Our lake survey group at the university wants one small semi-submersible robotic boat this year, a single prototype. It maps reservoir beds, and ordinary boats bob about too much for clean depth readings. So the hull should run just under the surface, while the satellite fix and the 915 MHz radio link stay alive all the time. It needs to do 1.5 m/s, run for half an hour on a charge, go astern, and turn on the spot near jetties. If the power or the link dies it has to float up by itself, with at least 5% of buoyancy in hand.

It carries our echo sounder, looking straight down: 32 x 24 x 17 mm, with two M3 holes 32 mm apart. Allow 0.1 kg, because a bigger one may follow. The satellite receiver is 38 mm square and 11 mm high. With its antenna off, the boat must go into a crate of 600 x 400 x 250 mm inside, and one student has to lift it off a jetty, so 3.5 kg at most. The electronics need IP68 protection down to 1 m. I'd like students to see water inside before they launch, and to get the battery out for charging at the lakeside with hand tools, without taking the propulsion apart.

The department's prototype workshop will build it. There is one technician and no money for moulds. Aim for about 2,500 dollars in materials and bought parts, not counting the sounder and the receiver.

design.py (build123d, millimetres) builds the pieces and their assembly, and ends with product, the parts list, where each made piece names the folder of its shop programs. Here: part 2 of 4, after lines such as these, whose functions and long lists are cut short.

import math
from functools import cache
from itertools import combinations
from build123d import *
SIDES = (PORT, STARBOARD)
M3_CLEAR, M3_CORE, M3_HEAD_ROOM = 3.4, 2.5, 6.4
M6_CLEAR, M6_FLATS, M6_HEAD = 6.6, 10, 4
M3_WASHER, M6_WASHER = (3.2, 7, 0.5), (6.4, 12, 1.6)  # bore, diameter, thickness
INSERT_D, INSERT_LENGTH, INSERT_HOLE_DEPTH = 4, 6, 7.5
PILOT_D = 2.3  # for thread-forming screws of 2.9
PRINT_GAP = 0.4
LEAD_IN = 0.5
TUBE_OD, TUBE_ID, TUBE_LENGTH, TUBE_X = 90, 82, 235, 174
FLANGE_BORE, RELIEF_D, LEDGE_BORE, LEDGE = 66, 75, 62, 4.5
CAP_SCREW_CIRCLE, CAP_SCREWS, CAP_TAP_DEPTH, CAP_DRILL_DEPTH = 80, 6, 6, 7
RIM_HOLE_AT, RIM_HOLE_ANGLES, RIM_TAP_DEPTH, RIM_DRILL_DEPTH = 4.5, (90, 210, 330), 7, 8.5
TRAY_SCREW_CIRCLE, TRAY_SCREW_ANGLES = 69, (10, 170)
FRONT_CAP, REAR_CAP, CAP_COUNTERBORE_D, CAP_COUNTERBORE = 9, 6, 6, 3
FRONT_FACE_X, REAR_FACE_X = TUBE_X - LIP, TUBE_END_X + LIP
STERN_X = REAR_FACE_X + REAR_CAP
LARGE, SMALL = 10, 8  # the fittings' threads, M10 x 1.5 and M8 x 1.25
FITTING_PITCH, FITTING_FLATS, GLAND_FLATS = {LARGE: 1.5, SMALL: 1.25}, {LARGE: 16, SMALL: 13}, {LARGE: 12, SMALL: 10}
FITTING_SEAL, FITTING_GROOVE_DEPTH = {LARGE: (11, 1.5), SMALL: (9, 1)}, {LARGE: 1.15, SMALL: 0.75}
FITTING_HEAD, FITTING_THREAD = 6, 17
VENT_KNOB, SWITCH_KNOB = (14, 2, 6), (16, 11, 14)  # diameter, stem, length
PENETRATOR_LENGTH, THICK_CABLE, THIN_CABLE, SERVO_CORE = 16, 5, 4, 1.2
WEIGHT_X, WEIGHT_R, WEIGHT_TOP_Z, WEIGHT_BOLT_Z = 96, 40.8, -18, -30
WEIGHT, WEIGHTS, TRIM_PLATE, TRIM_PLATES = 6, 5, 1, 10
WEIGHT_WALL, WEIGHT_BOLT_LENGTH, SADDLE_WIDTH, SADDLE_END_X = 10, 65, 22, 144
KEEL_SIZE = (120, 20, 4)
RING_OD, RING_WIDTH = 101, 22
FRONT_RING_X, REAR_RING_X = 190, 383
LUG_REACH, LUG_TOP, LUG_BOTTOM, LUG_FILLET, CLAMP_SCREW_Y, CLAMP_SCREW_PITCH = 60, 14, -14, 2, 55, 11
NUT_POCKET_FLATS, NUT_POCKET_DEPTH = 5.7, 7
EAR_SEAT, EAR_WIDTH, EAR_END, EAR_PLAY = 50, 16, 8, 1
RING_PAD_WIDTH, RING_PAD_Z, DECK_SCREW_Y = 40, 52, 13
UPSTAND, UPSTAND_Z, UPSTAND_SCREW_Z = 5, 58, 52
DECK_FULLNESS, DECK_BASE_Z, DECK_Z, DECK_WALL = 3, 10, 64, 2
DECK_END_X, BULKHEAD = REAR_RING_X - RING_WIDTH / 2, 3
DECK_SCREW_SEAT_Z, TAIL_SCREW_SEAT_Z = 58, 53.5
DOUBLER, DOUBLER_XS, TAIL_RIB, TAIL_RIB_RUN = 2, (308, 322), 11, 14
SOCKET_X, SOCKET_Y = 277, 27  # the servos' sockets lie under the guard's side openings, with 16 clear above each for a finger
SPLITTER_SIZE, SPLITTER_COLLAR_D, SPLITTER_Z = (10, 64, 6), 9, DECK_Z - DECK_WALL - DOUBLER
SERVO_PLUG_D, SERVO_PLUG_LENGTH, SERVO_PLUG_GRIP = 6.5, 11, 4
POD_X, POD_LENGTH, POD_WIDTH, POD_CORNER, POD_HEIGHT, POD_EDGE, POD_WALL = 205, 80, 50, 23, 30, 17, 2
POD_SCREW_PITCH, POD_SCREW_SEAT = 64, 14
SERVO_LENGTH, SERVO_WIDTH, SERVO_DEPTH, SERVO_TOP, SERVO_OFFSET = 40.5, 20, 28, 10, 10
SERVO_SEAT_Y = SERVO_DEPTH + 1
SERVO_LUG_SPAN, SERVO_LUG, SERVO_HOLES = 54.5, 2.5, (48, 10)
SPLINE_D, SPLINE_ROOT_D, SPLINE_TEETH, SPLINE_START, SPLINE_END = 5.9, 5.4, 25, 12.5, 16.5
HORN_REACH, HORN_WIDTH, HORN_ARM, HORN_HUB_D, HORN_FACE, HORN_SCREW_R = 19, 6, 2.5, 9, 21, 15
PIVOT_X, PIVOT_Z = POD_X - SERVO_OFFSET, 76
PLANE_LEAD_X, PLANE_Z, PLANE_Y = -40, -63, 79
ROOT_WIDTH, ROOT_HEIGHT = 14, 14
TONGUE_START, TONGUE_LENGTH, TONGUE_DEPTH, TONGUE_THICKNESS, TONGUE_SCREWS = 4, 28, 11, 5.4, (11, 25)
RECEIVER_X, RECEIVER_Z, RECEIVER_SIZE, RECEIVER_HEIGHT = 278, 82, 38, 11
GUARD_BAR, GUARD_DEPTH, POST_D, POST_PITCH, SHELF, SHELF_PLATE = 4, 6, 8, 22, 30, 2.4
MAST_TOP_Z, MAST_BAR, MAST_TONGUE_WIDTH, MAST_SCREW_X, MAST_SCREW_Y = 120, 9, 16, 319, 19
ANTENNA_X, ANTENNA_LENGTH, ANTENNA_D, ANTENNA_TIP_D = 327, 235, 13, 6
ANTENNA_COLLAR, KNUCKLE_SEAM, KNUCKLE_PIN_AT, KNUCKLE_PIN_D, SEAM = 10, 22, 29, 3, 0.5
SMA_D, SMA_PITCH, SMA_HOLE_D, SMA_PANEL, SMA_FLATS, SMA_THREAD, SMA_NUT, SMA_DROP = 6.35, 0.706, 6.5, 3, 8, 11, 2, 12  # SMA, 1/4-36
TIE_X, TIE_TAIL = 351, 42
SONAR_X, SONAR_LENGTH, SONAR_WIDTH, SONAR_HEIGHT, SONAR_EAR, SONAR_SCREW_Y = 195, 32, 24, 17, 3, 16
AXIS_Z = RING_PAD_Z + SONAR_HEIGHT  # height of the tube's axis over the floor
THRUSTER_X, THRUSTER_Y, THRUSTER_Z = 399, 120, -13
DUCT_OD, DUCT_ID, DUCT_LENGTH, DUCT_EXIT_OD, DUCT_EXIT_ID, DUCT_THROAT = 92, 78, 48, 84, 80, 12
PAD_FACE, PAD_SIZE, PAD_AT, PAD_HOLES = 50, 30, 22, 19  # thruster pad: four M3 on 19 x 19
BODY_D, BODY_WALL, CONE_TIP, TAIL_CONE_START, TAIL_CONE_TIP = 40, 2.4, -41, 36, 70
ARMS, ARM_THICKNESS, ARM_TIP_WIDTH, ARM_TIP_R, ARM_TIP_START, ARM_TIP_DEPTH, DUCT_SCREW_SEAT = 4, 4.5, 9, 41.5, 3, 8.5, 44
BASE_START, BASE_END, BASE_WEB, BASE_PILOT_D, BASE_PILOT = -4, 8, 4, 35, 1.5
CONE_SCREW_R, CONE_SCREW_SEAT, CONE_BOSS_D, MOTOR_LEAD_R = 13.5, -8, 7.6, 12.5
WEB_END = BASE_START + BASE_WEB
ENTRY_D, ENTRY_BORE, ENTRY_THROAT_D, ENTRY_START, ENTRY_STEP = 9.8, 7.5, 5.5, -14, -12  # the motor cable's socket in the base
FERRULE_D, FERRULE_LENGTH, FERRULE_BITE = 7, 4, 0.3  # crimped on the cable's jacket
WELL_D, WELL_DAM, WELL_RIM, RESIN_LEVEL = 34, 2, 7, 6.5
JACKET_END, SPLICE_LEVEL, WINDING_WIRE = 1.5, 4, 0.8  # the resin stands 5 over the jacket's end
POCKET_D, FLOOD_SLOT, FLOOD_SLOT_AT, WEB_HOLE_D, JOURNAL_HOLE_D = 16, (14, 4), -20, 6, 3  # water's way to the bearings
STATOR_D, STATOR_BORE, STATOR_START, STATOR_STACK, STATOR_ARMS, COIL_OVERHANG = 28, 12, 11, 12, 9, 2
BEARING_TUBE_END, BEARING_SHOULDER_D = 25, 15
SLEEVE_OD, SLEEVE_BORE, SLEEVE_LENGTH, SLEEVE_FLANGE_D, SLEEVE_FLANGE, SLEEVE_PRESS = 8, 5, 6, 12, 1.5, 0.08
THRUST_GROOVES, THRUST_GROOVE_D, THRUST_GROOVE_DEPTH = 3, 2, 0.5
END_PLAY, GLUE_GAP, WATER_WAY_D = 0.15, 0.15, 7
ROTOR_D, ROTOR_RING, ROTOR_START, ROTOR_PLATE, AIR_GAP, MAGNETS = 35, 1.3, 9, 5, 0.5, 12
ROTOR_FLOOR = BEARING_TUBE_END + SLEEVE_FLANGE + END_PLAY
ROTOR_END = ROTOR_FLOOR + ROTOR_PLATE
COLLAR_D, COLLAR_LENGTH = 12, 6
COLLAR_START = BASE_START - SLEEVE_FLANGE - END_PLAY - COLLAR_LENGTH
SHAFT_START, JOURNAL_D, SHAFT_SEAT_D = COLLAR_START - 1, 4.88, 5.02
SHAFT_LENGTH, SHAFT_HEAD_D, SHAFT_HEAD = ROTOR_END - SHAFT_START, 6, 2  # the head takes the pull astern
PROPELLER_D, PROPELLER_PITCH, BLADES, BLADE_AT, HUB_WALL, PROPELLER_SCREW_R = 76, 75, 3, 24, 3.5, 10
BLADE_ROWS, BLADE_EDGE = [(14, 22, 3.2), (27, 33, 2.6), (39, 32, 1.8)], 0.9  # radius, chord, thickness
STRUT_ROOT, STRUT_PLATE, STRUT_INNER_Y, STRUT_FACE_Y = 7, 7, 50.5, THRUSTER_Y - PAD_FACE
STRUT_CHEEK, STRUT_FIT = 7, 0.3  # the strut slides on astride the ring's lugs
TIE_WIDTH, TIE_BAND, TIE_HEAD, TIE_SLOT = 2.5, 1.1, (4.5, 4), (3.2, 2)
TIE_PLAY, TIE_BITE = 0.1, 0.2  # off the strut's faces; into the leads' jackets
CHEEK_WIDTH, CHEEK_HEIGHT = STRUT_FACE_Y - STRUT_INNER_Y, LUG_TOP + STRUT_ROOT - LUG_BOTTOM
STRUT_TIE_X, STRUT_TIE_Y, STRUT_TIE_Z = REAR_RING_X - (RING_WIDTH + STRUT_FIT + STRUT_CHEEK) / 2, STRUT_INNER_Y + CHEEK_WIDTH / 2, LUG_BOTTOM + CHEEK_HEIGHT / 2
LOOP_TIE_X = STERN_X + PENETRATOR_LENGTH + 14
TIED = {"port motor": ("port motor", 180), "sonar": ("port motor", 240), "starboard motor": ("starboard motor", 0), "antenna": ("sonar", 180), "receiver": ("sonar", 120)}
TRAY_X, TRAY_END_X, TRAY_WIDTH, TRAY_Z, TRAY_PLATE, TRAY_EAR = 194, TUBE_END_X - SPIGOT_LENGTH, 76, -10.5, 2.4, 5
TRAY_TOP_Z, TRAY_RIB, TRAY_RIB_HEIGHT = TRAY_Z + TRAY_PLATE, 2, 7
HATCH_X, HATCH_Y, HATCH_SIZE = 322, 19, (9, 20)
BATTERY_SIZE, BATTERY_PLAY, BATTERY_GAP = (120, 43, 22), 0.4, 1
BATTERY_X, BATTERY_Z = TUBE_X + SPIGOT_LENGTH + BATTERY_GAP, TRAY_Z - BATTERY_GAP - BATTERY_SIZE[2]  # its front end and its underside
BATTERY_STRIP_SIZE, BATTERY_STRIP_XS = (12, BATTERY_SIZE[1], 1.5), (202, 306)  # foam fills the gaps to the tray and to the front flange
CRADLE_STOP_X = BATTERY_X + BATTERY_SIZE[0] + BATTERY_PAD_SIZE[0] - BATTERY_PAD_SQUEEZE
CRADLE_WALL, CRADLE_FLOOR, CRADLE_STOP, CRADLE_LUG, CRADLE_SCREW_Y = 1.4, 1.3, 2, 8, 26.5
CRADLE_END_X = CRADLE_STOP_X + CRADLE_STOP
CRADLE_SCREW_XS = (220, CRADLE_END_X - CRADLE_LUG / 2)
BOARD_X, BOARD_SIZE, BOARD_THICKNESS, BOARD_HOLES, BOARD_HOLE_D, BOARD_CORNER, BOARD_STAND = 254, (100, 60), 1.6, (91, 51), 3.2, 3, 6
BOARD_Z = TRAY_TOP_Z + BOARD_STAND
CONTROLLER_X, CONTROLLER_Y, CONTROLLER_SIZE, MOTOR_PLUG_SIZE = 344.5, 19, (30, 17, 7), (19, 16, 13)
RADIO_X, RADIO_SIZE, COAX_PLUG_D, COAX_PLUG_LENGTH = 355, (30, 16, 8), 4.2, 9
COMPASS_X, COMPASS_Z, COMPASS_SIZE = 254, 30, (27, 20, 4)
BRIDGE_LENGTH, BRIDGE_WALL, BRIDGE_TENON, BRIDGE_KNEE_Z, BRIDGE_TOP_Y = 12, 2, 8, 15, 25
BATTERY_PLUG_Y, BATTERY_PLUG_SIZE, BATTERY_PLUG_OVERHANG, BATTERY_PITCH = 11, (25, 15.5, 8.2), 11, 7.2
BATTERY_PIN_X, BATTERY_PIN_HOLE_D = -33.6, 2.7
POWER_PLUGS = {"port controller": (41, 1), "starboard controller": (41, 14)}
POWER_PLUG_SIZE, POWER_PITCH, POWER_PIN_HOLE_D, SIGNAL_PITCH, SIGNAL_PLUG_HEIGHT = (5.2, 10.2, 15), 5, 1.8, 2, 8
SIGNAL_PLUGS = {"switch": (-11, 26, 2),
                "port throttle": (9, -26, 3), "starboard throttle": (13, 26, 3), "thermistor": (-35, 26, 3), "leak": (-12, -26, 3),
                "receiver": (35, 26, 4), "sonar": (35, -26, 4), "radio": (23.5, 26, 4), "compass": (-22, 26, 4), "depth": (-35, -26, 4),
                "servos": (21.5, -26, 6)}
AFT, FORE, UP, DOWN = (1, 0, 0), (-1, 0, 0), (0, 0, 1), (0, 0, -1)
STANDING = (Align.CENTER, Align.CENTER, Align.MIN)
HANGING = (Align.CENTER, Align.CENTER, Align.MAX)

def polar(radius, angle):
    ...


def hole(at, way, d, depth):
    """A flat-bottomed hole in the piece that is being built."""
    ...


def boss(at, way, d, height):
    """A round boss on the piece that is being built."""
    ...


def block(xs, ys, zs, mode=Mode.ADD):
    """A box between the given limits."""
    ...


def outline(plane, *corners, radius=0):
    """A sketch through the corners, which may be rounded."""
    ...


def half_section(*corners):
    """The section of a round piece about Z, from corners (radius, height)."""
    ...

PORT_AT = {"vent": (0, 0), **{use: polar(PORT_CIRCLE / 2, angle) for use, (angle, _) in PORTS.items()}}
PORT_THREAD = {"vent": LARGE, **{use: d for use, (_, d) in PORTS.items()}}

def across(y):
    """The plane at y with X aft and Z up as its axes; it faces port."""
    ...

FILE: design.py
# ---------------------------------------------------------------- thruster, about Z with the pad toward +X

def make_starboard_strut():
    """About the middle of the rear ring. Cheek and leg bear on the end faces of both halves' lugs and take the thrust and its moment; the screws only hold it down."""
    pad_x, face_y, root_top = THRUSTER_X + PAD_AT - REAR_RING_X, STRUT_FACE_Y, LUG_TOP + STRUT_ROOT
    jaw, back, half = (RING_WIDTH + STRUT_FIT) / 2, pad_x + PAD_SIZE / 2 + 2, PAD_SIZE / 2
    front = -jaw - STRUT_CHEEK
    with BuildPart() as strut:
        with BuildSketch(across(face_y)) as side_view:
            with BuildLine():
                Polyline((front, LUG_BOTTOM), (-jaw, LUG_BOTTOM), (-jaw, LUG_TOP), (jaw, LUG_TOP), (jaw, THRUSTER_Z - half), (back, THRUSTER_Z - half),
                         (back, THRUSTER_Z + half), (jaw + 6, root_top), (front, root_top), close=True)
            make_face()
            fillet([corner for corner in side_view.vertices() if abs(corner.X) > jaw + 1 or corner.Y < LUG_BOTTOM - 1], 3)
            chamfer(side_view.vertices().sort_by_distance((-jaw, LUG_BOTTOM, 0))[0], 2 * LEAD_IN)
        extrude(amount=face_y - STRUT_INNER_Y, dir=(0, -1, 0))
        extrude(outline(Plane.XY, (front, STRUT_INNER_Y), (jaw + 8, STRUT_INNER_Y), (pad_x - half + 2, face_y - STRUT_PLATE), (back, face_y - STRUT_PLATE),
                        (back, face_y), (front, face_y)), TUBE_OD, both=True, mode=Mode.INTERSECT)
        for end in SIDES:
            hole((end * CLAMP_SCREW_PITCH / 2, CLAMP_SCREW_Y, root_top), DOWN, M3_CLEAR, STRUT_ROOT)
            for up in SIDES:
                seat = (pad_x + end * PAD_HOLES / 2, face_y - STRUT_PLATE, THRUSTER_Z + up * PAD_HOLES / 2)
                hole(seat, (0, 1, 0), M3_CLEAR, STRUT_PLATE)
        with BuildSketch(across(face_y)):  # for the motor lead's tie
            with Locations((STRUT_TIE_X - REAR_RING_X, STRUT_TIE_Z)):
                RectangleRounded(*TIE_SLOT, LEAD_IN)
        extrude(amount=CHEEK_WIDTH, mode=Mode.SUBTRACT)
    return strut.part


def make_port_strut():
    with BuildPart() as strut:
        mirror(make_starboard_strut(), Plane.XZ)
    return strut.part


ARM_ANGLES = [(k + 0.5) * 360 / ARMS for k in range(ARMS)]
DUCT_SCREW_AT = (ARM_TIP_START + DUCT_THROAT) / 2


def make_duct():
    outer, inner, body = DUCT_OD / 2, DUCT_ID / 2, BODY_D / 2
    with BuildPart() as duct:
        with BuildSketch(Plane.XZ):
            with BuildLine():
                mouth = TangentArc((inner, DUCT_THROAT + 1), (inner + 1.8, 1.8), tangent=(0, -1))
                lip = TangentArc(mouth @ 1, (outer - 0.4, 2), tangent=mouth % 1)
                ThreePointArc(lip @ 1, (outer, 14), (DUCT_EXIT_OD / 2, DUCT_LENGTH))
                Polyline((DUCT_EXIT_OD / 2, DUCT_LENGTH), (DUCT_EXIT_ID / 2, DUCT_LENGTH), (inner, TAIL_CONE_START), mouth @ 0)
            make_face()
        revolve(axis=Axis.Z)
        with BuildSketch(Plane.XZ):  # hollow tail cone
            with BuildLine():
                Spline((body, TAIL_CONE_START), (body - 4, 52), (2, TAIL_CONE_TIP), tangents=((0, 1), (-3, 2)))
                Polyline((2, TAIL_CONE_TIP), (0, TAIL_CONE_TIP), (0, TAIL_CONE_TIP - 4), (body - 7, 52), (body - BODY_WALL, 42), (body - BODY_WALL, TAIL_CONE_START), (body, TAIL_CONE_START))
            make_face()
        revolve(axis=Axis.Z)
        for angle in ARM_ANGLES:  # vanes that carry it
            way = (*polar(1, angle), 0)
            with BuildSketch(Plane((*polar(body - 2.2, angle), TAIL_CONE_START + 5), x_dir=UP, z_dir=way)):
                SlotOverall(8, BODY_WALL)
            extrude(amount=inner - body + 4)
        with BuildSketch(Plane.YZ.offset(PAD_FACE)):
            with Locations((0, PAD_AT)):
                RectangleRounded(PAD_SIZE, PAD_SIZE, 5)
        extrude(amount=inner + 1 - PAD_FACE)
        with Locations(Plane((PAD_FACE, 0, PAD_AT), x_dir=UP, z_dir=AFT)):
            with GridLocations(PAD_HOLES, PAD_HOLES, 2, 2):
                Cylinder(INSERT_D / 2, INSERT_HOLE_DEPTH, align=HANGING, mode=Mode.SUBTRACT)
        with PolarLocations(ARM_TIP_R, ARMS, ARM_ANGLES[0]):  # recesses for the arms' tips
            with Locations((0.1, 0, DUCT_THROAT)):
                Box(8, ARM_TIP_WIDTH + PRINT_GAP, DUCT_THROAT + 1, align=(Align.MAX, Align.CENTER, Align.MAX), mode=Mode.SUBTRACT)
        for angle in ARM_ANGLES:
            seat, out = (*polar(DUCT_SCREW_SEAT, angle), DUCT_SCREW_AT), Vector(*polar(1, angle), 0)
            hole(seat, out, M3_HEAD_ROOM, 5)
            hole(seat, -out, M3_CLEAR, 5)
    return duct.part


def make_motor_base():
    """Two dams halve its cup: the cable is potted in the half toward the pad, and water passes through the other."""
    body, tube = BODY_D / 2, STATOR_BORE / 2 - GLUE_GAP
    with BuildPart() as base:
        revolve(half_section((SLEEVE_OD / 2, BASE_START), (BASE_PILOT_D / 2, BASE_START), (BASE_PILOT_D / 2, BASE_START + BASE_PILOT), (body, BASE_START + BASE_PILOT),
                             (body, BASE_END), (WELL_D / 2, BASE_END), (WELL_D / 2, WEB_END), (BEARING_SHOULDER_D / 2, WEB_END), (BEARING_SHOULDER_D / 2, STATOR_START),
                             (tube, STATOR_START), (tube, BEARING_TUBE_END - 0.3), (tube - 0.3, BEARING_TUBE_END), (SLEEVE_OD / 2, BEARING_TUBE_END)), Axis.Z)
        for angle in ARM_ANGLES:
            way = (*polar(1, angle), 0)
            for radius, at, chord in ((body - 2, 2.5, 9), (ARM_TIP_R - ARM_TIP_DEPTH + 1, DUCT_SCREW_AT, 8)):
                with BuildSketch(Plane((*polar(radius, angle), at), x_dir=UP, z_dir=way)):
                    Ellipse(chord / 2, ARM_THICKNESS / 2)
            loft()
            with BuildSketch(Plane((*polar(ARM_TIP_R, angle), DUCT_SCREW_AT), x_dir=UP, z_dir=way)):
                RectangleRounded(DUCT_THROAT - ARM_TIP_START, ARM_TIP_WIDTH, 2)
            extrude(amount=-ARM_TIP_DEPTH)
            hole((*polar(ARM_TIP_R, angle), DUCT_SCREW_AT), -Vector(way), PILOT_D, ARM_TIP_DEPTH - 1)
        for side in SIDES:
            boss((0, side * CONE_SCREW_R, WEB_END), UP, CONE_BOSS_D, WELL_RIM - WEB_END)
            block((-WELL_DAM / 2, WELL_DAM / 2), (side * tube, side * CONE_SCREW_R), (WEB_END, WELL_RIM))
            hole((0, side * CONE_SCREW_R, BASE_START), UP, PILOT_D, BASE_END - BASE_START)
            hole((0, 0, WELL_RIM - JOURNAL_HOLE_D), (-1, side, 0), JOURNAL_HOLE_D, BEARING_SHOULDER_D / 2 + 0.1)  # floods and vents the room between the sleeves
        boss((MOTOR_LEAD_R, 0, ENTRY_START), UP, ENTRY_D, BASE_START - ENTRY_START)
        chamfer(base.edges().group_by(Axis.Z)[0], LEAD_IN)
        hole((MOTOR_LEAD_R, 0, ENTRY_START), UP, ENTRY_THROAT_D, ENTRY_STEP - ENTRY_START)
        hole((MOTOR_LEAD_R, 0, ENTRY_STEP), UP, ENTRY_BORE, WEB_END - ENTRY_STEP)
        hole((-MOTOR_LEAD_R, 0, BASE_START), UP, WEB_HOLE_D, BASE_WEB)
    return base.part


def make_nose_cone():
    """The collar's pocket floods through the lower screw's well and vents through the upper one; the propeller draws water on through the base."""
    body, rim = BODY_D / 2, BASE_START + BASE_PILOT
    pilot = BASE_PILOT_D / 2 + 0.15
    with BuildPart() as cone:
        with BuildSketch(Plane.XZ):
            with BuildLine():
                Spline((0, CONE_TIP), (9, CONE_TIP + 4), (body - 3, CONE_TIP + 17), (body, BASE_START - 2), tangents=((1, 0), (0, 1)))
                Polyline((body, BASE_START - 2), (body, rim - 0.1), (pilot, rim - 0.1), (pilot, BASE_START), (POCKET_D / 2, BASE_START),
                         (POCKET_D / 2, CONE_TIP + 14), (0, CONE_TIP + 6), (0, CONE_TIP))
            make_face()
        revolve(axis=Axis.Z)
        for side in SIDES:
            hole((0, side * CONE_SCREW_R, CONE_SCREW_SEAT), DOWN, M3_HEAD_ROOM, -CONE_TIP)
            hole((0, side * CONE_SCREW_R, CONE_SCREW_SEAT), UP, M3_CLEAR, 5)
        hole((MOTOR_LEAD_R, 0, BASE_START), DOWN, THICK_CABLE + 1, -CONE_TIP)
        with BuildSketch(Plane.XZ):
            with Locations((0, FLOOD_SLOT_AT)):
                SlotOverall(*FLOOD_SLOT, rotation=90)
        extrude(amount=CONE_SCREW_R, both=True, mode=Mode.SUBTRACT)
        with BuildSketch(Plane.XY.offset(BASE_START)):  # room for the cable's socket, and opposite it the way to the web's hole
            SlotCenterToCenter(2 * MOTOR_LEAD_R, ENTRY_D + 2 * PRINT_GAP)
        extrude(amount=ENTRY_START - PRINT_GAP - BASE_START, mode=Mode.SUBTRACT)
    return cone.part


def make_right_propeller():
    with BuildPart() as blade:
        for radius, chord, thickness in BLADE_ROWS:
            with BuildSketch(Plane((radius, 0, BLADE_AT), x_dir=(0, 2 * math.pi * radius, PROPELLER_PITCH), z_dir=AFT)):
                with BuildLine():  # a lens, since it thrusts both ways
                    faces = [ThreePointArc((-chord / 2, side * BLADE_EDGE / 2), (0, side * thickness / 2), (chord / 2, side * BLADE_EDGE / 2)) for side in SIDES]
                    for end in (0, 1):
                        Line(faces[0] @ end, faces[1] @ end)
                make_face()
        loft()
        with BuildSketch():  # the tip is trimmed to the propeller's circle
            Circle(PROPELLER_D)
            Circle(PROPELLER_D / 2, mode=Mode.SUBTRACT)
        extrude(amount=2 * BLADE_AT, mode=Mode.SUBTRACT)
    with BuildPart() as propeller:
        boss((0, 0, ROTOR_START + 1), UP, BODY_D, ROTOR_END + HUB_WALL - ROTOR_START - 1)
        add([blade.part.rotate(Axis.Z, (k + 0.25) * 360 / BLADES) for k in range(BLADES)])
        hole((0, 0, ROTOR_END), DOWN, ROTOR_D + 0.3, ROTOR_END)
        with Locations((0, 0, ROTOR_START + 1)):
            Cone(ROTOR_D / 2 + 0.15 + LEAD_IN, ROTOR_D / 2 + 0.15, LEAD_IN, align=STANDING, mode=Mode.SUBTRACT)
        hole((0, 0, ROTOR_END), UP, SHAFT_HEAD_D + 1, HUB_WALL)
        for side in SIDES:
            hole((0, side * PROPELLER_SCREW_R, ROTOR_END), UP, WATER_WAY_D, HUB_WALL)  # in line with the rotor's: cooling water and grit leave here
            hole((side * PROPELLER_SCREW_R, 0, ROTOR_END), UP, M3_CLEAR, HUB_WALL)
    return propeller.part


def make_left_propeller():
    with BuildPart() as propeller:
        mirror(make_right_propeller(), Plane.XZ)
    return propeller.part


def make_sleeve():
    """The flange's back is z = 0. Grooves lead water over its thrust face, which bears 0.36 MPa at 1.3 m/s at full throttle."""
    bore, seat, flange = SLEEVE_BORE / 2, (SLEEVE_OD + SLEEVE_PRESS) / 2, SLEEVE_FLANGE_D / 2
    with BuildPart() as sleeve:
        revolve(half_section((bore, -SLEEVE_FLANGE), (flange, -SLEEVE_FLANGE), (flange, 0), (seat, 0), (seat, SLEEVE_LENGTH - LEAD_IN),
                             (seat - LEAD_IN / 2, SLEEVE_LENGTH), (bore, SLEEVE_LENGTH)), Axis.Z)
        for k in range(THRUST_GROOVES):
            hole((0, 0, THRUST_GROOVE_DEPTH - THRUST_GROOVE_D / 2 - SLEEVE_FLANGE), (*polar(1, k * 360 / THRUST_GROOVES), 0), THRUST_GROOVE_D, SLEEVE_FLANGE_D)
    return sleeve.part


def make_shaft():
    journal, seat, step = JOURNAL_D / 2, SHAFT_SEAT_D / 2, SHAFT_LENGTH - ROTOR_PLATE
    with BuildPart() as shaft:
        revolve(half_section((0, 0), (journal - LEAD_IN, 0), (journal, LEAD_IN), (journal, step), (seat, step + LEAD_IN), (seat, SHAFT_LENGTH),
                             (SHAFT_HEAD_D / 2, SHAFT_LENGTH), (SHAFT_HEAD_D / 2, SHAFT_LENGTH + SHAFT_HEAD), (0, SHAFT_LENGTH + SHAFT_HEAD)), Axis.Z)
    return shaft.part


def make_collar():
    with BuildPart() as collar:
        Cylinder(COLLAR_D / 2, COLLAR_LENGTH, align=STANDING)
        hole((0, 0, 0), UP, SLEEVE_BORE, COLLAR_LENGTH)
        hole((0, 0, COLLAR_LENGTH / 2), AFT, 3, COLLAR_D)
    return collar.part


# ---------------------------------------------------------------- tray and board

BRIDGE_Y = TRAY_WIDTH / 2 - TRAY_RIB - 0.1
CRADLE_HOLES = [(x, side * CRADLE_SCREW_Y) for x in CRADLE_SCREW_XS for side in SIDES]


def make_tray():
    """About the nose's tip. Its two ears are screwed to the rear flange, and the cradle carries it on the tube's bore."""
    length = TRAY_END_X - TRAY_X
    with BuildPart() as tray:
        with BuildSketch(Plane.XY.offset(TRAY_Z)) as plan:
            with Locations((TRAY_X + length / 2, 0)):
                Rectangle(length, TRAY_WIDTH)
            fillet(plan.vertices().group_by(Axis.X)[0], 3)
            with Locations(*[(HATCH_X, side * HATCH_Y) for side in SIDES]):
                RectangleRounded(*HATCH_SIZE, 3, mode=Mode.SUBTRACT)
            with Locations((BOARD_X, 0)):
                with GridLocations(BOARD_SIZE[0] / 2, 0, 2, 1):
                    RectangleRounded(42, 32, 4, mode=Mode.SUBTRACT)
            with Locations(*CRADLE_HOLES):
                Circle(M3_CLEAR / 2, mode=Mode.SUBTRACT)
            with Locations(*[(COMPASS_X - (BRIDGE_LENGTH - BRIDGE_TENON) / 2, side * (BRIDGE_Y - BRIDGE_WALL / 2)) for side in SIDES]):
                Rectangle(BRIDGE_TENON + 0.2, BRIDGE_WALL + 0.2, mode=Mode.SUBTRACT)
        extrude(amount=TRAY_PLATE)
        for side in SIDES:
            block((TRAY_X + 3, TRAY_END_X), (side * (TRAY_WIDTH / 2 - TRAY_RIB), side * TRAY_WIDTH / 2), (TRAY_TOP_Z, TRAY_TOP_Z + TRAY_RIB_HEIGHT))
        with BuildSketch(Plane.YZ.offset(TRAY_END_X)):
            with Locations((0, TRAY_TOP_Z)):
                Rectangle(TRAY_WIDTH, 19, align=(Align.CENTER, Align.MIN))
            Rectangle(LEDGE_BORE - 3, TRAY_WIDTH, mode=Mode.SUBTRACT)
            with Locations(*[polar(TRAY_SCREW_CIRCLE / 2, angle) for angle in TRAY_SCREW_ANGLES]):
                Circle(M3_CLEAR / 2, mode=Mode.SUBTRACT)
        extrude(amount=-TRAY_EAR)
        with Locations((BOARD_X, 0, TRAY_TOP_Z)):
            with GridLocations(*BOARD_HOLES, 2, 2):
                Cylinder(3.5, BOARD_STAND, align=STANDING)
                Cylinder(PILOT_D / 2, 2 * BOARD_STAND, mode=Mode.SUBTRACT)
    return tray.part


def make_cradle():
    """About the nose's tip: a trough under the tray that lies in the tube's bore. The battery slides in from the front, and the keel lies in a groove under its floor."""
    inside = BATTERY_SIZE[1] / 2 + BATTERY_PLAY
    outside, lug_y = inside + CRADLE_WALL, CRADLE_SCREW_Y + CRADLE_LUG / 2
    with BuildPart() as cradle:
        with BuildSketch(Plane.YZ.offset(TRAY_X)):
            Circle(TUBE_ID / 2)
            with Locations((0, TRAY_Z)):
                Rectangle(2 * outside, TUBE_ID, align=(Align.CENTER, Align.MAX), mode=Mode.INTERSECT)
        extrude(amount=CRADLE_END_X - TRAY_X)
        for x in CRADLE_SCREW_XS:  # the front lugs slope aft, so that they print without support
            start, end = x - CRADLE_LUG / 2, x + CRADLE_LUG / 2
            corners = [(start, lug_y), (end, lug_y), *([(end + CRADLE_LUG, outside)] if end < CRADLE_END_X else [])]
            extrude(outline(Plane.XY.offset(TRAY_Z), *corners, *[(along, -y) for along, y in reversed(corners)]), CRADLE_LUG, dir=DOWN)
        with BuildSketch(Plane.YZ.offset(TRAY_X)):
            with Locations((0, BATTERY_Z)):
                RectangleRounded(2 * inside, TUBE_ID, 3, align=(Align.CENTER, Align.MIN))
            with Locations((0, BATTERY_Z - CRADLE_FLOOR)):
                Rectangle(KEEL_SIZE[1] + 2 * GLUE_GAP, TUBE_ID, align=(Align.CENTER, Align.MAX))
        extrude(amount=CRADLE_STOP_X - TRAY_X, mode=Mode.SUBTRACT)
        for at in CRADLE_HOLES:
            hole((*at, TRAY_Z), DOWN, PILOT_D, CRADLE_LUG)
    return cradle.part


def make_keel():
    with BuildPart() as keel:
        Box(*KEEL_SIZE)
    return keel.part


def make_compass_bridge():
    """It lifts the compass away from the board's currents."""
    outer = [(BRIDGE_Y, TRAY_Z), (BRIDGE_Y, BRIDGE_KNEE_Z), (BRIDGE_TOP_Y, COMPASS_Z)]
    inner = [(BRIDGE_Y - BRIDGE_WALL, TRAY_Z), (BRIDGE_Y - BRIDGE_WALL, BRIDGE_KNEE_Z - 0.6), (BRIDGE_TOP_Y - 1, COMPASS_Z - BRIDGE_WALL)]
    half = [*reversed(inner), *outer]
    with BuildPart() as bridge:
        extrude(outline(Plane.YZ, *half, *[(-y, z) for y, z in reversed(half)]), BRIDGE_LENGTH / 2, both=True)
        block((BRIDGE_TENON - BRIDGE_LENGTH / 2, BRIDGE_LENGTH), (-TRAY_WIDTH, TRAY_WIDTH), (TRAY_Z, TRAY_TOP_Z), Mode.SUBTRACT)
    return bridge.part


def make_main_board():
    with BuildPart() as board:
        with BuildSketch():
            RectangleRounded(*BOARD_SIZE, BOARD_CORNER)
            with GridLocations(*BOARD_HOLES, 2, 2):
                Circle(BOARD_HOLE_D / 2, mode=Mode.SUBTRACT)
            with Locations(*POWER_PLUGS.values()):
                with GridLocations(0, POWER_PITCH, 1, 2):
                    Circle(POWER_PIN_HOLE_D / 2, mode=Mode.SUBTRACT)
            with Locations((BATTERY_PIN_X, BATTERY_PLUG_Y)):
                with GridLocations(0, BATTERY_PITCH, 1, 2):
                    Circle(BATTERY_PIN_HOLE_D / 2, mode=Mode.SUBTRACT)
        extrude(amount=BOARD_THICKNESS)
    return board.part


# ---------------------------------------------------------------- bought parts

def socket_screw(d, length, head_d, head, key, domed=False):
    with BuildPart() as screw:
        crown = [(head_d / 2, head / 6), (head_d / 2.4, head * 0.65), (key * 0.62, head)] if domed else [(head_d / 2, head - 0.3), (head_d / 2 - 0.3, head)]
        revolve(half_section((0, -length), (d / 2 - 0.35, -length), (d / 2, 0.35 - length), (d / 2, 0), (head_d / 2, 0), *crown, (0, head)), Axis.Z)
        with BuildSketch(Plane.XY.offset(head)):
            RegularPolygon(key / 2, 6, major_radius=False)
        extrude(amount=-0.55 * head, mode=Mode.SUBTRACT)
    return screw.part


def make_cap_screw(length):
    return socket_screw(3, length, 5.5, 3, 2.5)


def make_button_screw(length):
    return socket_screw(3, length, 5.7, 1.65, 2, domed=True)


def make_weight_bolt():
    with BuildPart() as bolt:
        with BuildSketch():
            RegularPolygon(M6_FLATS / 2, 6, major_radius=False)
        extrude(amount=M6_HEAD)
        boss((0, 0, 0), DOWN, 6, WEIGHT_BOLT_LENGTH)
    return bolt.part


def make_washer(bore, d, thickness):
    with BuildPart() as washer:
        Cylinder(d / 2, thickness, align=STANDING)
        hole((0, 0, 0), UP, bore, thickness)
    return washer.part


def make_tapping_screw(length):
    with BuildPart() as screw:
        revolve(half_section((0, -length), (0.3, -length), (1.45, 2.3 - length), (1.45, 0), (2.75, 0), (2.75, 1.4), (1.8, 2.4), (0, 2.4)), Axis.Z)
        with BuildSketch(Plane.XY.offset(2.4)):
            Rectangle(3, 0.7)
            Rectangle(0.7, 3)
        extrude(amount=-1.3, mode=Mode.SUBTRACT)
    return screw.part


def make_set_screw():
    with BuildPart() as screw:
        revolve(half_section((0, -4), (1.15, -4), (1.5, -3.65), (1.5, 0), (0, 0)), Axis.Z)
        with BuildSketch():
            RegularPolygon(0.75, 6, major_radius=False)
        extrude(amount=-1.5, mode=Mode.SUBTRACT)
    return screw.part


def make_nut(d, flats, height):
    with BuildPart() as nut:
        with BuildSketch():
            RegularPolygon(flats / 2, 6, major_radius=False)
            Circle(d / 2, mode=Mode.SUBTRACT)
        extrude(amount=height)
    return nut.part


def make_lock_nut(d, flats, hexagon, height):
    with BuildPart() as nut:
        add(make_nut(d, flats, hexagon))
        revolve(half_section((d / 2, hexagon), (flats / 2 - 0.15, hexagon), (0.4 * flats, height), (d / 2, height)), Axis.Z)
    return nut.part


def make_insert():
    with BuildPart() as insert:
        Cylinder(INSERT_D / 2, INSERT_LENGTH, align=HANGING)
        hole((0, 0, 0), DOWN, 3, INSERT_LENGTH)
    return insert.part


def make_o_ring(bore, cord):
    with BuildPart() as ring:
        Torus((bore + cord) / 2, cord / 2)
    return ring.part


@cache
def fitting(d):
    """A bulkhead body of that thread, with an O-ring groove under its hexagon; the cap's face is z = 0."""
    bore, cord = FITTING_SEAL[d]
    with BuildPart() as body:
        with BuildSketch():
            RegularPolygon(FITTING_FLATS[d] / 2, 6, major_radius=False, rotation=30)
        extrude(amount=FITTING_HEAD)
        hole((0, 0, 0), UP, bore + 2 * cord + 0.6, FITTING_GROOVE_DEPTH[d])
        boss((0, 0, 0), UP, bore - 0.4, FITTING_GROOVE_DEPTH[d])
        boss((0, 0, 0), DOWN, d, FITTING_THREAD)
    return body.part


def make_penetrator(d, cable_d):
    """Its gland nut squeezes a rubber sleeve onto the cable; slackened, it lets the cable be drawn out."""
    with BuildPart() as penetrator:
        add(fitting(d))
        boss((0, 0, FITTING_HEAD), UP, GLAND_FLATS[d] - 1, PENETRATOR_LENGTH - FITTING_HEAD)
        with BuildSketch(Plane.XY.offset(PENETRATOR_LENGTH)):
            RegularPolygon(GLAND_FLATS[d] / 2, 6, major_radius=False)
        extrude(amount=-FITTING_HEAD)
        hole((0, 0, PENETRATOR_LENGTH), DOWN, cable_d + 0.4, PENETRATOR_LENGTH + FITTING_THREAD)
    return penetrator.part


def knob_fitting(knob_d, stem, knob_length):
    with BuildPart() as part:
        add(fitting(LARGE))
        boss((0, 0, FITTING_HEAD), UP, 9, stem)
        with BuildSketch(Plane.XY.offset(FITTING_HEAD + stem)):
            Circle(knob_d / 2)
            with PolarLocations(knob_d / 2 + 0.8, 8):
                Circle(1.8, mode=Mode.SUBTRACT)
        extrude(amount=knob_length)
    return part.part


def make_main_switch():
    """Its knob stands wholly aft of the penetrators."""
    return knob_fitting(*SWITCH_KNOB)


def make_vent():
    """A relief valve whose plug screws out with a 5 mm key, for opening the hull and for the vacuum test."""
    with BuildPart() as vent:
        add(knob_fitting(*VENT_KNOB))
        with BuildSketch(vent.faces().sort_by(Axis.Z)[-1]):
            RegularPolygon(5 / 2, 6, major_radius=False)
        extrude(amount=-4, mode=Mode.SUBTRACT)
    return vent.part


def make_depth_sensor():
    with BuildPart() as sensor:
        add(fitting(LARGE))
        boss((0, 0, FITTING_HEAD), UP, 12, 4)
        hole((0, 0, FITTING_HEAD + 4), DOWN, 3, 2)
    return sensor.part

def make_servo_splitter():
    """Two sealed sockets moulded on the servo cable; it hangs under the deck from z = 0."""
    with BuildPart() as splitter:
        Box(*SPLITTER_SIZE, align=HANGING)
        fillet(splitter.edges().filter_by(Axis.Z), 3)
        for side in SIDES:
            boss((0, side * SOCKET_Y, 0), UP, SPLITTER_COLLAR_D, DECK_Z - SPLITTER_Z)
            hole((0, side * SOCKET_Y, DECK_Z - SPLITTER_Z), DOWN, SERVO_PLUG_D, SERVO_PLUG_LENGTH - SERVO_PLUG_GRIP)
    return splitter.part


def make_round_plug(d, length):
    with BuildPart() as plug:
        Cylinder(d / 2, length, align=STANDING)
        chamfer(plug.edges().filter_by(GeomType.CIRCLE), LEAD_IN)
    return plug.part


def make_servo():
    """The output's axis is Z, and the lugs bear on z = 0."""
    with BuildPart() as servo:
        with BuildSketch(Plane.XY.offset(-SERVO_DEPTH)):
            with Locations((SERVO_OFFSET, 0)):
                RectangleRounded(SERVO_LENGTH, SERVO_WIDTH, 1.5)
        extrude(amount=SERVO_DEPTH + SERVO_TOP)
        chamfer(servo.edges().group_by(Axis.Z)[-1], 0.8)
        with BuildSketch():
            with Locations((SERVO_OFFSET, 0)):
                RectangleRounded(SERVO_LUG_SPAN, SERVO_WIDTH - 1, 1.5)
                with GridLocations(*SERVO_HOLES, 2, 2):
                    Circle(M3_CLEAR / 2, mode=Mode.SUBTRACT)
        extrude(amount=SERVO_LUG)
        extrude(outline(Plane.XZ, *[(SERVO_OFFSET + end * span / 2, z) for end, span, z in
                                    ((-1, SERVO_LUG_SPAN - 1, SERVO_LUG), (1, SERVO_LUG_SPAN - 1, SERVO_LUG), (1, SERVO_LENGTH, 6), (-1, SERVO_LENGTH, 6))]), 0.8, both=True)
        with BuildSketch(Plane.XY.offset(SERVO_TOP)):  # gear cover
            Circle(8.5)
            with Locations((SERVO_OFFSET, 0)):
                Circle(5.5)
        extrude(amount=SPLINE_START - 0.5 - SERVO_TOP)
        hole((0, 0, SPLINE_START), DOWN, SPLINE_D + 0.2, 10)
    return servo.part


def spline_section(plane):
    with BuildSketch(plane) as section:
        Polygon(*[polar((SPLINE_ROOT_D if k % 2 else SPLINE_D) / 2, k * 180 / SPLINE_TEETH) for k in range(2 * SPLINE_TEETH)], align=None)
    return section.sketch


def make_servo_output():
    with BuildPart() as output:
        boss((0, 0, SPLINE_START), DOWN, SPLINE_D + 0.1, 9.9)
        extrude(spline_section(Plane.XY.offset(SPLINE_START)), SPLINE_END - SPLINE_START)
        hole((0, 0, SPLINE_END), DOWN, 3, 7)
    return output.part


def make_horn():
    """A cross horn with its lower arm clipped off; +Y is up."""
    with BuildPart() as horn:
        with BuildSketch(Plane.XY.offset(HORN_FACE)):
            SlotOverall(2 * HORN_REACH, HORN_WIDTH)
            SlotCenterPoint((0, (HORN_REACH - HORN_WIDTH / 2) / 2), (0, 0), HORN_WIDTH)
            with Locations(*[polar(HORN_SCREW_R, angle) for angle in (0, 90, 180)]):
                Circle(3 / 2, mode=Mode.SUBTRACT)
        extrude(amount=-HORN_ARM)
        boss((0, 0, HORN_FACE), DOWN, HORN_HUB_D, HORN_FACE - SPLINE_START - 0.2)
        extrude(spline_section(Plane.XY.offset(SPLINE_START)), SPLINE_END - SPLINE_START, mode=Mode.SUBTRACT)
        hole((0, 0, HORN_FACE), DOWN, M3_CLEAR, HORN_FACE - SPLINE_END)
    return horn.part


def make_stator():
    with BuildPart() as stator:
        with BuildSketch(Plane.XY.offset(STATOR_START)):
            Circle(STATOR_D / 2)
            Circle(STATOR_D / 2 - 1, mode=Mode.SUBTRACT)
            with PolarLocations(STATOR_D / 2, STATOR_ARMS, 180 / STATOR_ARMS):
                Rectangle(4, 1.6, mode=Mode.SUBTRACT)
            with PolarLocations(STATOR_D / 2 - 3.5, STATOR_ARMS):
                Rectangle(6, 2.5)
            Circle(STATOR_BORE / 2 + 2.2)
            Circle(STATOR_BORE / 2, mode=Mode.SUBTRACT)
        extrude(amount=STATOR_STACK)
        for k in range(STATOR_ARMS):  # coils
            angle = k * 360 / STATOR_ARMS
            with BuildSketch(Plane((*polar(STATOR_BORE / 2 + 2.5, angle), STATOR_START + STATOR_STACK / 2), x_dir=UP, z_dir=(*polar(1, angle), 0))):
                SlotOverall(STATOR_STACK + 2 * COIL_OVERHANG, 5.6)
            extrude(amount=4)
    return stator.part


def make_potting():
    """The resin as it sets in the motor base: round the jacket behind the ferrule, and over the jacket's end and the splices."""
    with BuildPart() as resin:
        with BuildSketch(Plane.XY.offset(WEB_END)):
            Circle(WELL_D / 2)
            Circle(BEARING_SHOULDER_D / 2, mode=Mode.SUBTRACT)
            with GridLocations(0, 2 * CONE_SCREW_R, 1, 2):
                Circle(CONE_BOSS_D / 2, mode=Mode.SUBTRACT)
            split(bisect_by=Plane.YZ.offset(WELL_DAM / 2), keep=Keep.TOP)
        extrude(amount=RESIN_LEVEL - WEB_END)
        boss((MOTOR_LEAD_R, 0, WEB_END), DOWN, ENTRY_BORE, WEB_END - ENTRY_STEP - FERRULE_LENGTH)
        hole((MOTOR_LEAD_R, 0, JACKET_END), DOWN, THICK_CABLE, JACKET_END - ENTRY_STEP)
    return resin.part


def make_rotor():
    with BuildPart() as rotor:
        boss((0, 0, ROTOR_START), UP, ROTOR_D, ROTOR_END - ROTOR_START)
        hole((0, 0, ROTOR_START), UP, ROTOR_D - 2 * ROTOR_RING, ROTOR_FLOOR - ROTOR_START)
        with BuildSketch(Plane.XY.offset(STATOR_START)):  # magnets
            with PolarLocations(STATOR_D / 2 + AIR_GAP, MAGNETS):
                Rectangle(ROTOR_D / 2 - STATOR_D / 2 - AIR_GAP - 1, 6, align=(Align.MIN, Align.CENTER))
        extrude(amount=STATOR_STACK)
        hole((0, 0, ROTOR_FLOOR), UP, SLEEVE_BORE, ROTOR_PLATE)
        for side in SIDES:
            hole((side * PROPELLER_SCREW_R, 0, ROTOR_FLOOR), UP, 3, ROTOR_PLATE)
            hole((0, side * PROPELLER_SCREW_R, ROTOR_FLOOR), UP, WATER_WAY_D, ROTOR_PLATE)
    return rotor.part


def rounded_case(size, corner, edge):
    with BuildPart() as case:
        with BuildSketch():
            RectangleRounded(size[0], size[1], corner)
        extrude(amount=size[2])
        fillet(case.edges().group_by(Axis.Z)[-1], edge)
    return case.part


def make_receiver():
    with BuildPart() as receiver:
        add(rounded_case((RECEIVER_SIZE, RECEIVER_SIZE, RECEIVER_HEIGHT), 6, 2))
        hole((5, 13, RECEIVER_HEIGHT), DOWN, 3.5, 1)  # window of its lamp
        boss((RECEIVER_SIZE / 2, 0, 5), AFT, THIN_CABLE + 2, 4)
    return receiver.part


def make_sonar():
    """It hangs from z = 0 by two ears, and sounds along +Z."""
    with BuildPart() as sonar:
        add(rounded_case((SONAR_LENGTH, SONAR_WIDTH, SONAR_HEIGHT), 4, 2))
        with BuildSketch():
            with Locations((FRONT_RING_X - SONAR_X, 0)):
                SlotCenterToCenter(2 * SONAR_SCREW_Y, 9, rotation=90)
                with GridLocations(0, 2 * SONAR_SCREW_Y, 1, 2):
                    Circle(M3_CLEAR / 2, mode=Mode.SUBTRACT)
        extrude(amount=SONAR_EAR)
    return sonar.part


def make_antenna():
    foot, tip = ANTENNA_D / 2, ANTENNA_TIP_D / 2
    with BuildPart() as antenna:
        with BuildSketch(Plane.XZ):
            with BuildLine():
                Polyline((0, ANTENNA_LENGTH), (0, SMA_THREAD - SMA_PANEL), (SMA_D / 2, SMA_THREAD - SMA_PANEL), (SMA_D / 2, SMA_NUT), (foot - 2, SMA_NUT), (foot - 2, 0.3),
                         (foot - 1, 0.3), (foot, 2), (foot, ANTENNA_COLLAR), (foot - 0.5, ANTENNA_COLLAR), (foot - 0.5, 60), (foot - 2, 0.7 * ANTENNA_LENGTH), (tip + 0.5, 0.8 * ANTENNA_LENGTH), (tip, ANTENNA_LENGTH - tip))
                RadiusArc((tip, ANTENNA_LENGTH - tip), (0, ANTENNA_LENGTH), -tip)
            make_face()
        revolve(axis=Axis.Z)
        with BuildSketch(Plane.XY.offset(ANTENNA_COLLAR), Plane.XY.offset(KNUCKLE_SEAM)):
            Circle(ANTENNA_D)
            Circle(foot - 2 * SEAM, mode=Mode.SUBTRACT)
        extrude(amount=SEAM, mode=Mode.SUBTRACT)
        for end in SIDES:  # the sunk ends of the knuckle's pin
            seat = (end * (foot - 3 * SEAM), 0, KNUCKLE_PIN_AT)
            hole(seat, (end, 0, 0), KNUCKLE_PIN_D + 2 * SEAM, foot)
            boss(seat, (end, 0, 0), KNUCKLE_PIN_D, SEAM)
    return antenna.part


def make_antenna_socket():
    with BuildPart() as socket:
        with BuildSketch():
            RegularPolygon(SMA_FLATS / 2, 6, major_radius=False)
        extrude(amount=-5)
        boss((0, 0, 0), UP, SMA_D, SMA_THREAD - 0.5)
        block((-3.2, 3.2), (-3.2, 3.2), (-SMA_DROP - 3.2, -5))
        boss((0, 0, -SMA_DROP), AFT, THIN_CABLE + 1, 9)
    return socket.part


def make_cable_tie():
    """It bundles the antenna's and the receiver's leads, one above the other; its tail is left uncut."""
    with BuildPart() as tie:
        with BuildSketch(Plane.YZ):
            SlotOverall(2 * THIN_CABLE + 2.4, THIN_CABLE + 2.4, rotation=90)
            with Locations((0, -THIN_CABLE - 0.5)):
                Rectangle(4.5, 4, align=(Align.CENTER, Align.MAX))
            with BuildLine():
                TangentArc((0, -THIN_CABLE - 2.5), (TIE_TAIL, 0), tangent=(4, -1))
            trace(line_width=1.4)
            SlotOverall(2 * THIN_CABLE + 0.2, THIN_CABLE + 0.2, rotation=90, mode=Mode.SUBTRACT)
        extrude(amount=1.25, both=True)
    return tie.part


def make_strut_tie():
    """From the middle of the strut's slot: it goes round the half of the cheek on +Z, and over the motor lead."""
    half, top, crown = CHEEK_WIDTH / 2 + TIE_PLAY, CHEEK_HEIGHT / 2 + TIE_PLAY, THICK_CABLE / 4
    corners = [(half, TIE_BAND / 2), (half, top), (crown, CHEEK_HEIGHT / 2 + THICK_CABLE - TIE_BITE)]
    eye = outline(Plane.XY, *corners, *[(-y, z) for y, z in reversed(corners)])
    with BuildPart() as tie:
        with BuildSketch(Plane.YZ):
            add(eye)
            offset(amount=TIE_BAND)
            with Locations((half + TIE_HEAD[1] / 2, top / 2)):
                Rectangle(*TIE_HEAD, rotation=90)
            add(eye, mode=Mode.SUBTRACT)
        extrude(amount=TIE_WIDTH / 2, both=True)
    return tie.part


def lead_d(use):
    return THICK_CABLE if PORT_THREAD[use] == LARGE else THIN_CABLE


def make_loop_tie(port):
    """About the lead that leaves that port: it goes round this and the leads that are tied to it."""
    centres = [Vector(), *[Vector(polar(lead_d(use), angle)) for use, (host, angle) in TIED.items() if host == port]]
    eye = lead_d(port) - TIE_BITE
    with BuildPart() as tie:
        with BuildSketch(Plane.YZ):
            with Locations((0, -math.copysign(eye + TIE_HEAD[1], PORT_AT[port][1]) / 2)):
                Rectangle(*TIE_HEAD)
            for width, mode in ((eye + 2 * TIE_BAND, Mode.ADD), (eye, Mode.SUBTRACT)):
                for a, b in combinations(centres, 2):
                    SlotCenterPoint((a + b) / 2, b, width, mode=mode)
        extrude(amount=TIE_WIDTH / 2, both=True)
    return tie.part


def make_battery():
    """From the middle of its lower front edge."""
    with BuildPart() as battery:
        Box(*BATTERY_SIZE, align=(Align.MIN, Align.CENTER, Align.MIN))
        fillet(battery.edges().filter_by(Axis.X), 3)
        block((-18, 0), (-12, 4), (13, 13.8))  # pull tab
    return battery.part


def make_slab(size):
    """A pad, probe or terminal block, from the middle of its lower front edge."""
    with BuildPart() as slab:
        Box(*size, align=(Align.MIN, Align.CENTER, Align.MIN))
        fillet(slab.edges().filter_by(Axis.X), 1)
    return slab.part


def make_battery_strip():
    with BuildPart() as strip:
        Box(*BATTERY_STRIP_SIZE, align=HANGING)
    return strip.part


def make_controller():
    with BuildPart() as controller:
        add(rounded_case(CONTROLLER_SIZE, 1.5, 1))
        with Locations((0, 0, CONTROLLER_SIZE[2])):  # ribs of its heat sink
            with GridLocations(0, 3, 1, 5):
                Box(CONTROLLER_SIZE[0] - 8, 1.2, 2, align=STANDING)
    return controller.part


def make_module(size):
    """A small board with a screening can."""
    with BuildPart() as module:
        Box(size[0], size[1], 1.6, align=STANDING)
        Box(size[0] - 2, size[1] - 2, size[2], align=STANDING)
    return module.part


def make_power_plug():
    """An XT30 pair, keyed by its two cut corners."""
    with BuildPart() as plug:
        Box(*POWER_PLUG_SIZE, align=STANDING)
        chamfer(plug.edges().filter_by(Axis.Z).group_by(Axis.Y)[0], 1.5)
    return plug.part


def make_battery_plug():
    """A lying XT60 pair, keyed by its two cut corners."""
    with BuildPart() as plug:
        Box(*BATTERY_PLUG_SIZE, align=(Align.MIN, Align.CENTER, Align.MIN))
        chamfer(plug.edges().filter_by(Axis.X).group_by(Axis.Y)[0], 2.5)
    return plug.part


def make_signal_plug(ways):
    """A JST PH pair."""
    with BuildPart() as plug:
        Box(SIGNAL_PITCH * ways + 1.9, 4.5, SIGNAL_PLUG_HEIGHT - 2, align=STANDING)
        Box(SIGNAL_PITCH * ways + 1.2, 3.4, SIGNAL_PLUG_HEIGHT, align=STANDING)
    return plug.part


# ---------------------------------------------------------------- where everything stands

HULL = Pos(0, 0, AXIS_Z)


def place(at, way=UP, x_dir=None):
    """The place of a copy whose Z points along way, from hull coordinates."""
    return HULL * Plane(at, x_dir=x_dir, z_dir=way).location


def athwart(x):
    """The place of a flat piece that stands across the hull at station x, with its Y up."""
    return place((x, 0, 0), AFT, (0, 1, 0))


def radial(radius, angle, z):
    """On a round piece about Z: the place of a screw that goes in toward the axis."""
    return Plane((*polar(radius, angle), z), z_dir=(*polar(1, angle), 0)).location


FLIP = Rot(180, 0, 0)
FRONT_FLANGE, REAR_FLANGE = place((FRONT_FACE_X, 0, 0), AFT, (0, -1, 0)), place((REAR_FACE_X, 0, 0), FORE, (0, -1, 0))
FLANGES = (FRONT_FLANGE, REAR_FLANGE)
ON_WASHER = Pos(0, 0, M3_WASHER[2])
BOW_FACE, STERN_FACE = FRONT_FLANGE * FLIP * Pos(0, 0, FRONT_CAP), athwart(STERN_X)
PORT_PLACE = {use: STERN_FACE * Pos(*at) for use, at in PORT_AT.items()}
LARGE_PORTS, SMALL_PORTS = ([at for use, at in PORT_PLACE.items() if PORT_THREAD[use] == d] for d in (LARGE, SMALL))
MOTOR_PORTS = [PORT_PLACE[use] for use in ("port motor", "starboard motor")]
SENSOR_NUT = FRONT_FLANGE * Rot(0, 0, 30)
CAP_WASHERS = [BOW_FACE * at for at in PolarLocations(CAP_SCREW_CIRCLE / 2, CAP_SCREWS)]
FRONT_CAP_SCREWS = [at * ON_WASHER for at in CAP_WASHERS]
REAR_CAP_SCREWS = [STERN_FACE * Pos(0, 0, -CAP_COUNTERBORE) * at for at in PolarLocations(CAP_SCREW_CIRCLE / 2, CAP_SCREWS)]
EAR_SCREWS = [flange * radial(EAR_SEAT, angle, RIM_HOLE_AT) for flange, angles in ((FRONT_FLANGE, RIM_HOLE_ANGLES), (REAR_FLANGE, RIM_HOLE_ANGLES[1:])) for angle in angles]
TRIM_PLATE_X = WEIGHT_X + WEIGHTS * WEIGHT
WEIGHT_WASHER = place((WEIGHT_X - WEIGHT_WALL, 0, WEIGHT_BOLT_Z), FORE, UP)
WEIGHT_NUT = place((TRIM_PLATE_X + TRIM_PLATES * TRIM_PLATE, 0, WEIGHT_BOLT_Z), AFT, UP)
BATTERY_STRIPS = [*[place((x, 0, TRAY_Z)) for x in BATTERY_STRIP_XS], place((BATTERY_X - BATTERY_GAP, 0, BATTERY_Z + BATTERY_STRIP_SIZE[0] / 2), FORE, UP)]
CRADLE_SCREWS = [place((*at, TRAY_TOP_Z)) for at in CRADLE_HOLES]
MOTOR_PLUG_X, MOTOR_PLUG_Z = CONTROLLER_X + CONTROLLER_SIZE[0] / 2, TRAY_Z - MOTOR_PLUG_SIZE[2]
RADIO_TOP_Z = TRAY_TOP_Z + RADIO_SIZE[2]
TRAY_SCREWS = [place((TRAY_END_X - TRAY_EAR, *polar(TRAY_SCREW_CIRCLE / 2, angle)), FORE) for angle in TRAY_SCREW_ANGLES]
BOARD = place((BOARD_X, 0, BOARD_Z))
BOARD_TOP = BOARD * Pos(0, 0, BOARD_THICKNESS)
BOARD_SCREWS = [BOARD_TOP * at for at in GridLocations(*BOARD_HOLES, 2, 2)]

LINERS = [place((ring, 0, 0), way, AFT) for ring in (FRONT_RING_X, REAR_RING_X) for way in (UP, DOWN)]
CLAMP_HOLES = [(end * CLAMP_SCREW_PITCH / 2, side * CLAMP_SCREW_Y) for side in SIDES for end in SIDES]
CLAMP_WASHERS = [place((ring + x, y, z)) for ring, z in ((FRONT_RING_X, LUG_TOP), (REAR_RING_X, LUG_TOP + STRUT_ROOT)) for x, y in CLAMP_HOLES]
FRONT_CLAMP_SCREWS, REAR_CLAMP_SCREWS = ([at * ON_WASHER for at in washers] for washers in (CLAMP_WASHERS[:4], CLAMP_WASHERS[4:]))
CLAMP_NUTS = [place((ring + x, y, LUG_BOTTOM + NUT_POCKET_DEPTH), DOWN, AFT) for ring in (FRONT_RING_X, REAR_RING_X) for x, y in CLAMP_HOLES]
SONAR_SCREWS = [place((FRONT_RING_X, side * SONAR_SCREW_Y, -RING_PAD_Z - SONAR_EAR), DOWN) for side in SIDES]

RING_INSERTS = [place((FRONT_RING_X, side * DECK_SCREW_Y, RING_PAD_Z)) for side in SIDES]
DECK_INSERTS = [*[place((DECK_END_X, side * DECK_SCREW_Y, UPSTAND_SCREW_Z), AFT) for side in SIDES], *[place((POD_X + end * POD_SCREW_PITCH / 2, 0, DECK_Z)) for end in SIDES]]
DECK_SCREWS = [*[at * Pos(0, 0, DECK_SCREW_SEAT_Z - RING_PAD_Z) for at in RING_INSERTS], *[at * Pos(0, 0, UPSTAND) for at in DECK_INSERTS[:2]]]
POD_SCREWS = [at * Pos(0, 0, POD_SCREW_SEAT) for at in DECK_INSERTS[2:]]
TAIL_SCREW = place((REAR_FACE_X - RIM_HOLE_AT, 0, TAIL_SCREW_SEAT_Z))
FRAME_SCREWS = [place((RECEIVER_X + end * POST_PITCH / 2, 0, DECK_Z - DECK_WALL), DOWN) for end in SIDES]
MAST_SCREWS = [place((MAST_SCREW_X, side * MAST_SCREW_Y, DECK_Z - DECK_WALL - DOUBLER), DOWN) for side in SIDES]
MAST, MAST_TOP = place((ANTENNA_X, 0, DECK_Z)), place((ANTENNA_X, 0, MAST_TOP_Z))
COAX_Z = MAST_TOP_Z - SMA_PANEL - SMA_DROP

SERVOS = [place((PIVOT_X, side * SERVO_SEAT_Y, PIVOT_Z), (0, side, 0), AFT) for side in SIDES]
HORNS = [place((PIVOT_X, side * SERVO_SEAT_Y, PIVOT_Z), (0, side, 0), (-side, 0, 0)) for side in SIDES]
SERVO_SCREWS = [servo * Pos(SERVO_OFFSET, 0, SERVO_LUG) * at for servo in SERVOS for at in GridLocations(*SERVO_HOLES, 2, 2)]
HORN_SCREWS = [horn * Pos(0, 0, HORN_FACE) for horn in HORNS]
DRUM_SCREWS = [horn * Pos(*polar(HORN_SCREW_R, angle), HORN_FACE - HORN_ARM) * FLIP for horn in HORNS for angle in (0, 90, 180)]
PLANES = [place((PIVOT_X + PLANE_LEAD_X, side * PLANE_Y, PIVOT_Z + PLANE_Z), (0, 0, side), AFT) for side in SIDES]
PLANE_SCREWS = [place((PIVOT_X + PLANE_LEAD_X + along, side * (PLANE_Y - TONGUE_DEPTH / 2), PIVOT_Z + PLANE_Z - ROOT_HEIGHT / 2), DOWN) for side in SIDES for along in TONGUE_SCREWS]

THRUSTERS = [place((THRUSTER_X, side * THRUSTER_Y, THRUSTER_Z), AFT, (0, -side, 0)) for side in SIDES]
SLEEVES = [thruster * at for thruster in THRUSTERS for at in (Pos(0, 0, BASE_START), Pos(0, 0, BEARING_TUBE_END) * FLIP)]
COLLARS = [thruster * Pos(0, 0, COLLAR_START) * Rot(0, 0, 180) for thruster in THRUSTERS]
SET_SCREWS = [collar * radial(JOURNAL_D / 2 + 4, 0, COLLAR_LENGTH / 2) for collar in COLLARS]
PROPELLER_SCREWS = [thruster * Pos(side * PROPELLER_SCREW_R, 0, ROTOR_END + HUB_WALL) for thruster in THRUSTERS for side in SIDES]
DUCT_SCREWS = [thruster * radial(DUCT_SCREW_SEAT, angle, DUCT_SCREW_AT) for thruster in THRUSTERS for angle in ARM_ANGLES]
CONE_SCREWS = [thruster * Pos(0, side * CONE_SCREW_R, CONE_SCREW_SEAT) * FLIP for thruster in THRUSTERS for side in SIDES]
PAD_INSERTS = [thruster * radial(PAD_FACE, 0, PAD_AT) * at for thruster in THRUSTERS for at in GridLocations(PAD_HOLES, PAD_HOLES, 2, 2)]
PAD_SCREWS = [at * Pos(0, 0, STRUT_PLATE) for at in PAD_INSERTS]
STRUT_TIES = [place((STRUT_TIE_X, side * STRUT_TIE_Y, STRUT_TIE_Z), (0, 0, side), AFT) for side in SIDES]
LOOP_TIES = {port: place((LOOP_TIE_X, *PORT_AT[port])) for port, _ in TIED.values()}


def signal_plugs(ways):
    return [BOARD_TOP * Pos(x, y) for x, y, count in SIGNAL_PLUGS.values() if count == ways]


# ---------------------------------------------------------------- cables

def cable(d, finish, *corners):
    """A cable on the hull through the corners, each rounded as widely as its neighbours allow."""
    points = [Vector(corner) + Vector(0, 0, AXIS_Z) for corner in corners]
    runs = [b - a for a, b in zip(points, points[1:])]
    turns = [0, *[math.tan(math.radians(a.get_angle(b)) / 2) + 1e-6 for a, b in zip(runs, runs[1:])], 0]
    room = [run.length / (a + b) for run, a, b in zip(runs, turns, turns[1:])]
    way = [(points[0], runs[0])]
    for k in range(1, len(points) - 1):
        reach = min(room[k - 1], room[k], 12 * d) * turns[k]
        way += [(points[k] - runs[k - 1].normalized() * reach, runs[k - 1]), (points[k] + runs[k].normalized() * reach, runs[k])]
    way.append((points[-1], runs[-1]))
    way = [spot for spot, after in zip(way, way[1:]) if (after[0] - spot[0]).length > 1] + way[-1:]
    return {"d": d, "finish": finish, "through": [["hull", [round(v, 2) for v in at], [round(v, 3) for v in run.normalized()]] for at, run in way]}


def through_cap(use, outside, inside):
    """The two corners between which a cable runs straight through its penetrator."""
    return (STERN_X + PENETRATOR_LENGTH + outside, *PORT_AT[use]), (STERN_X - FITTING_THREAD - inside, *PORT_AT[use])
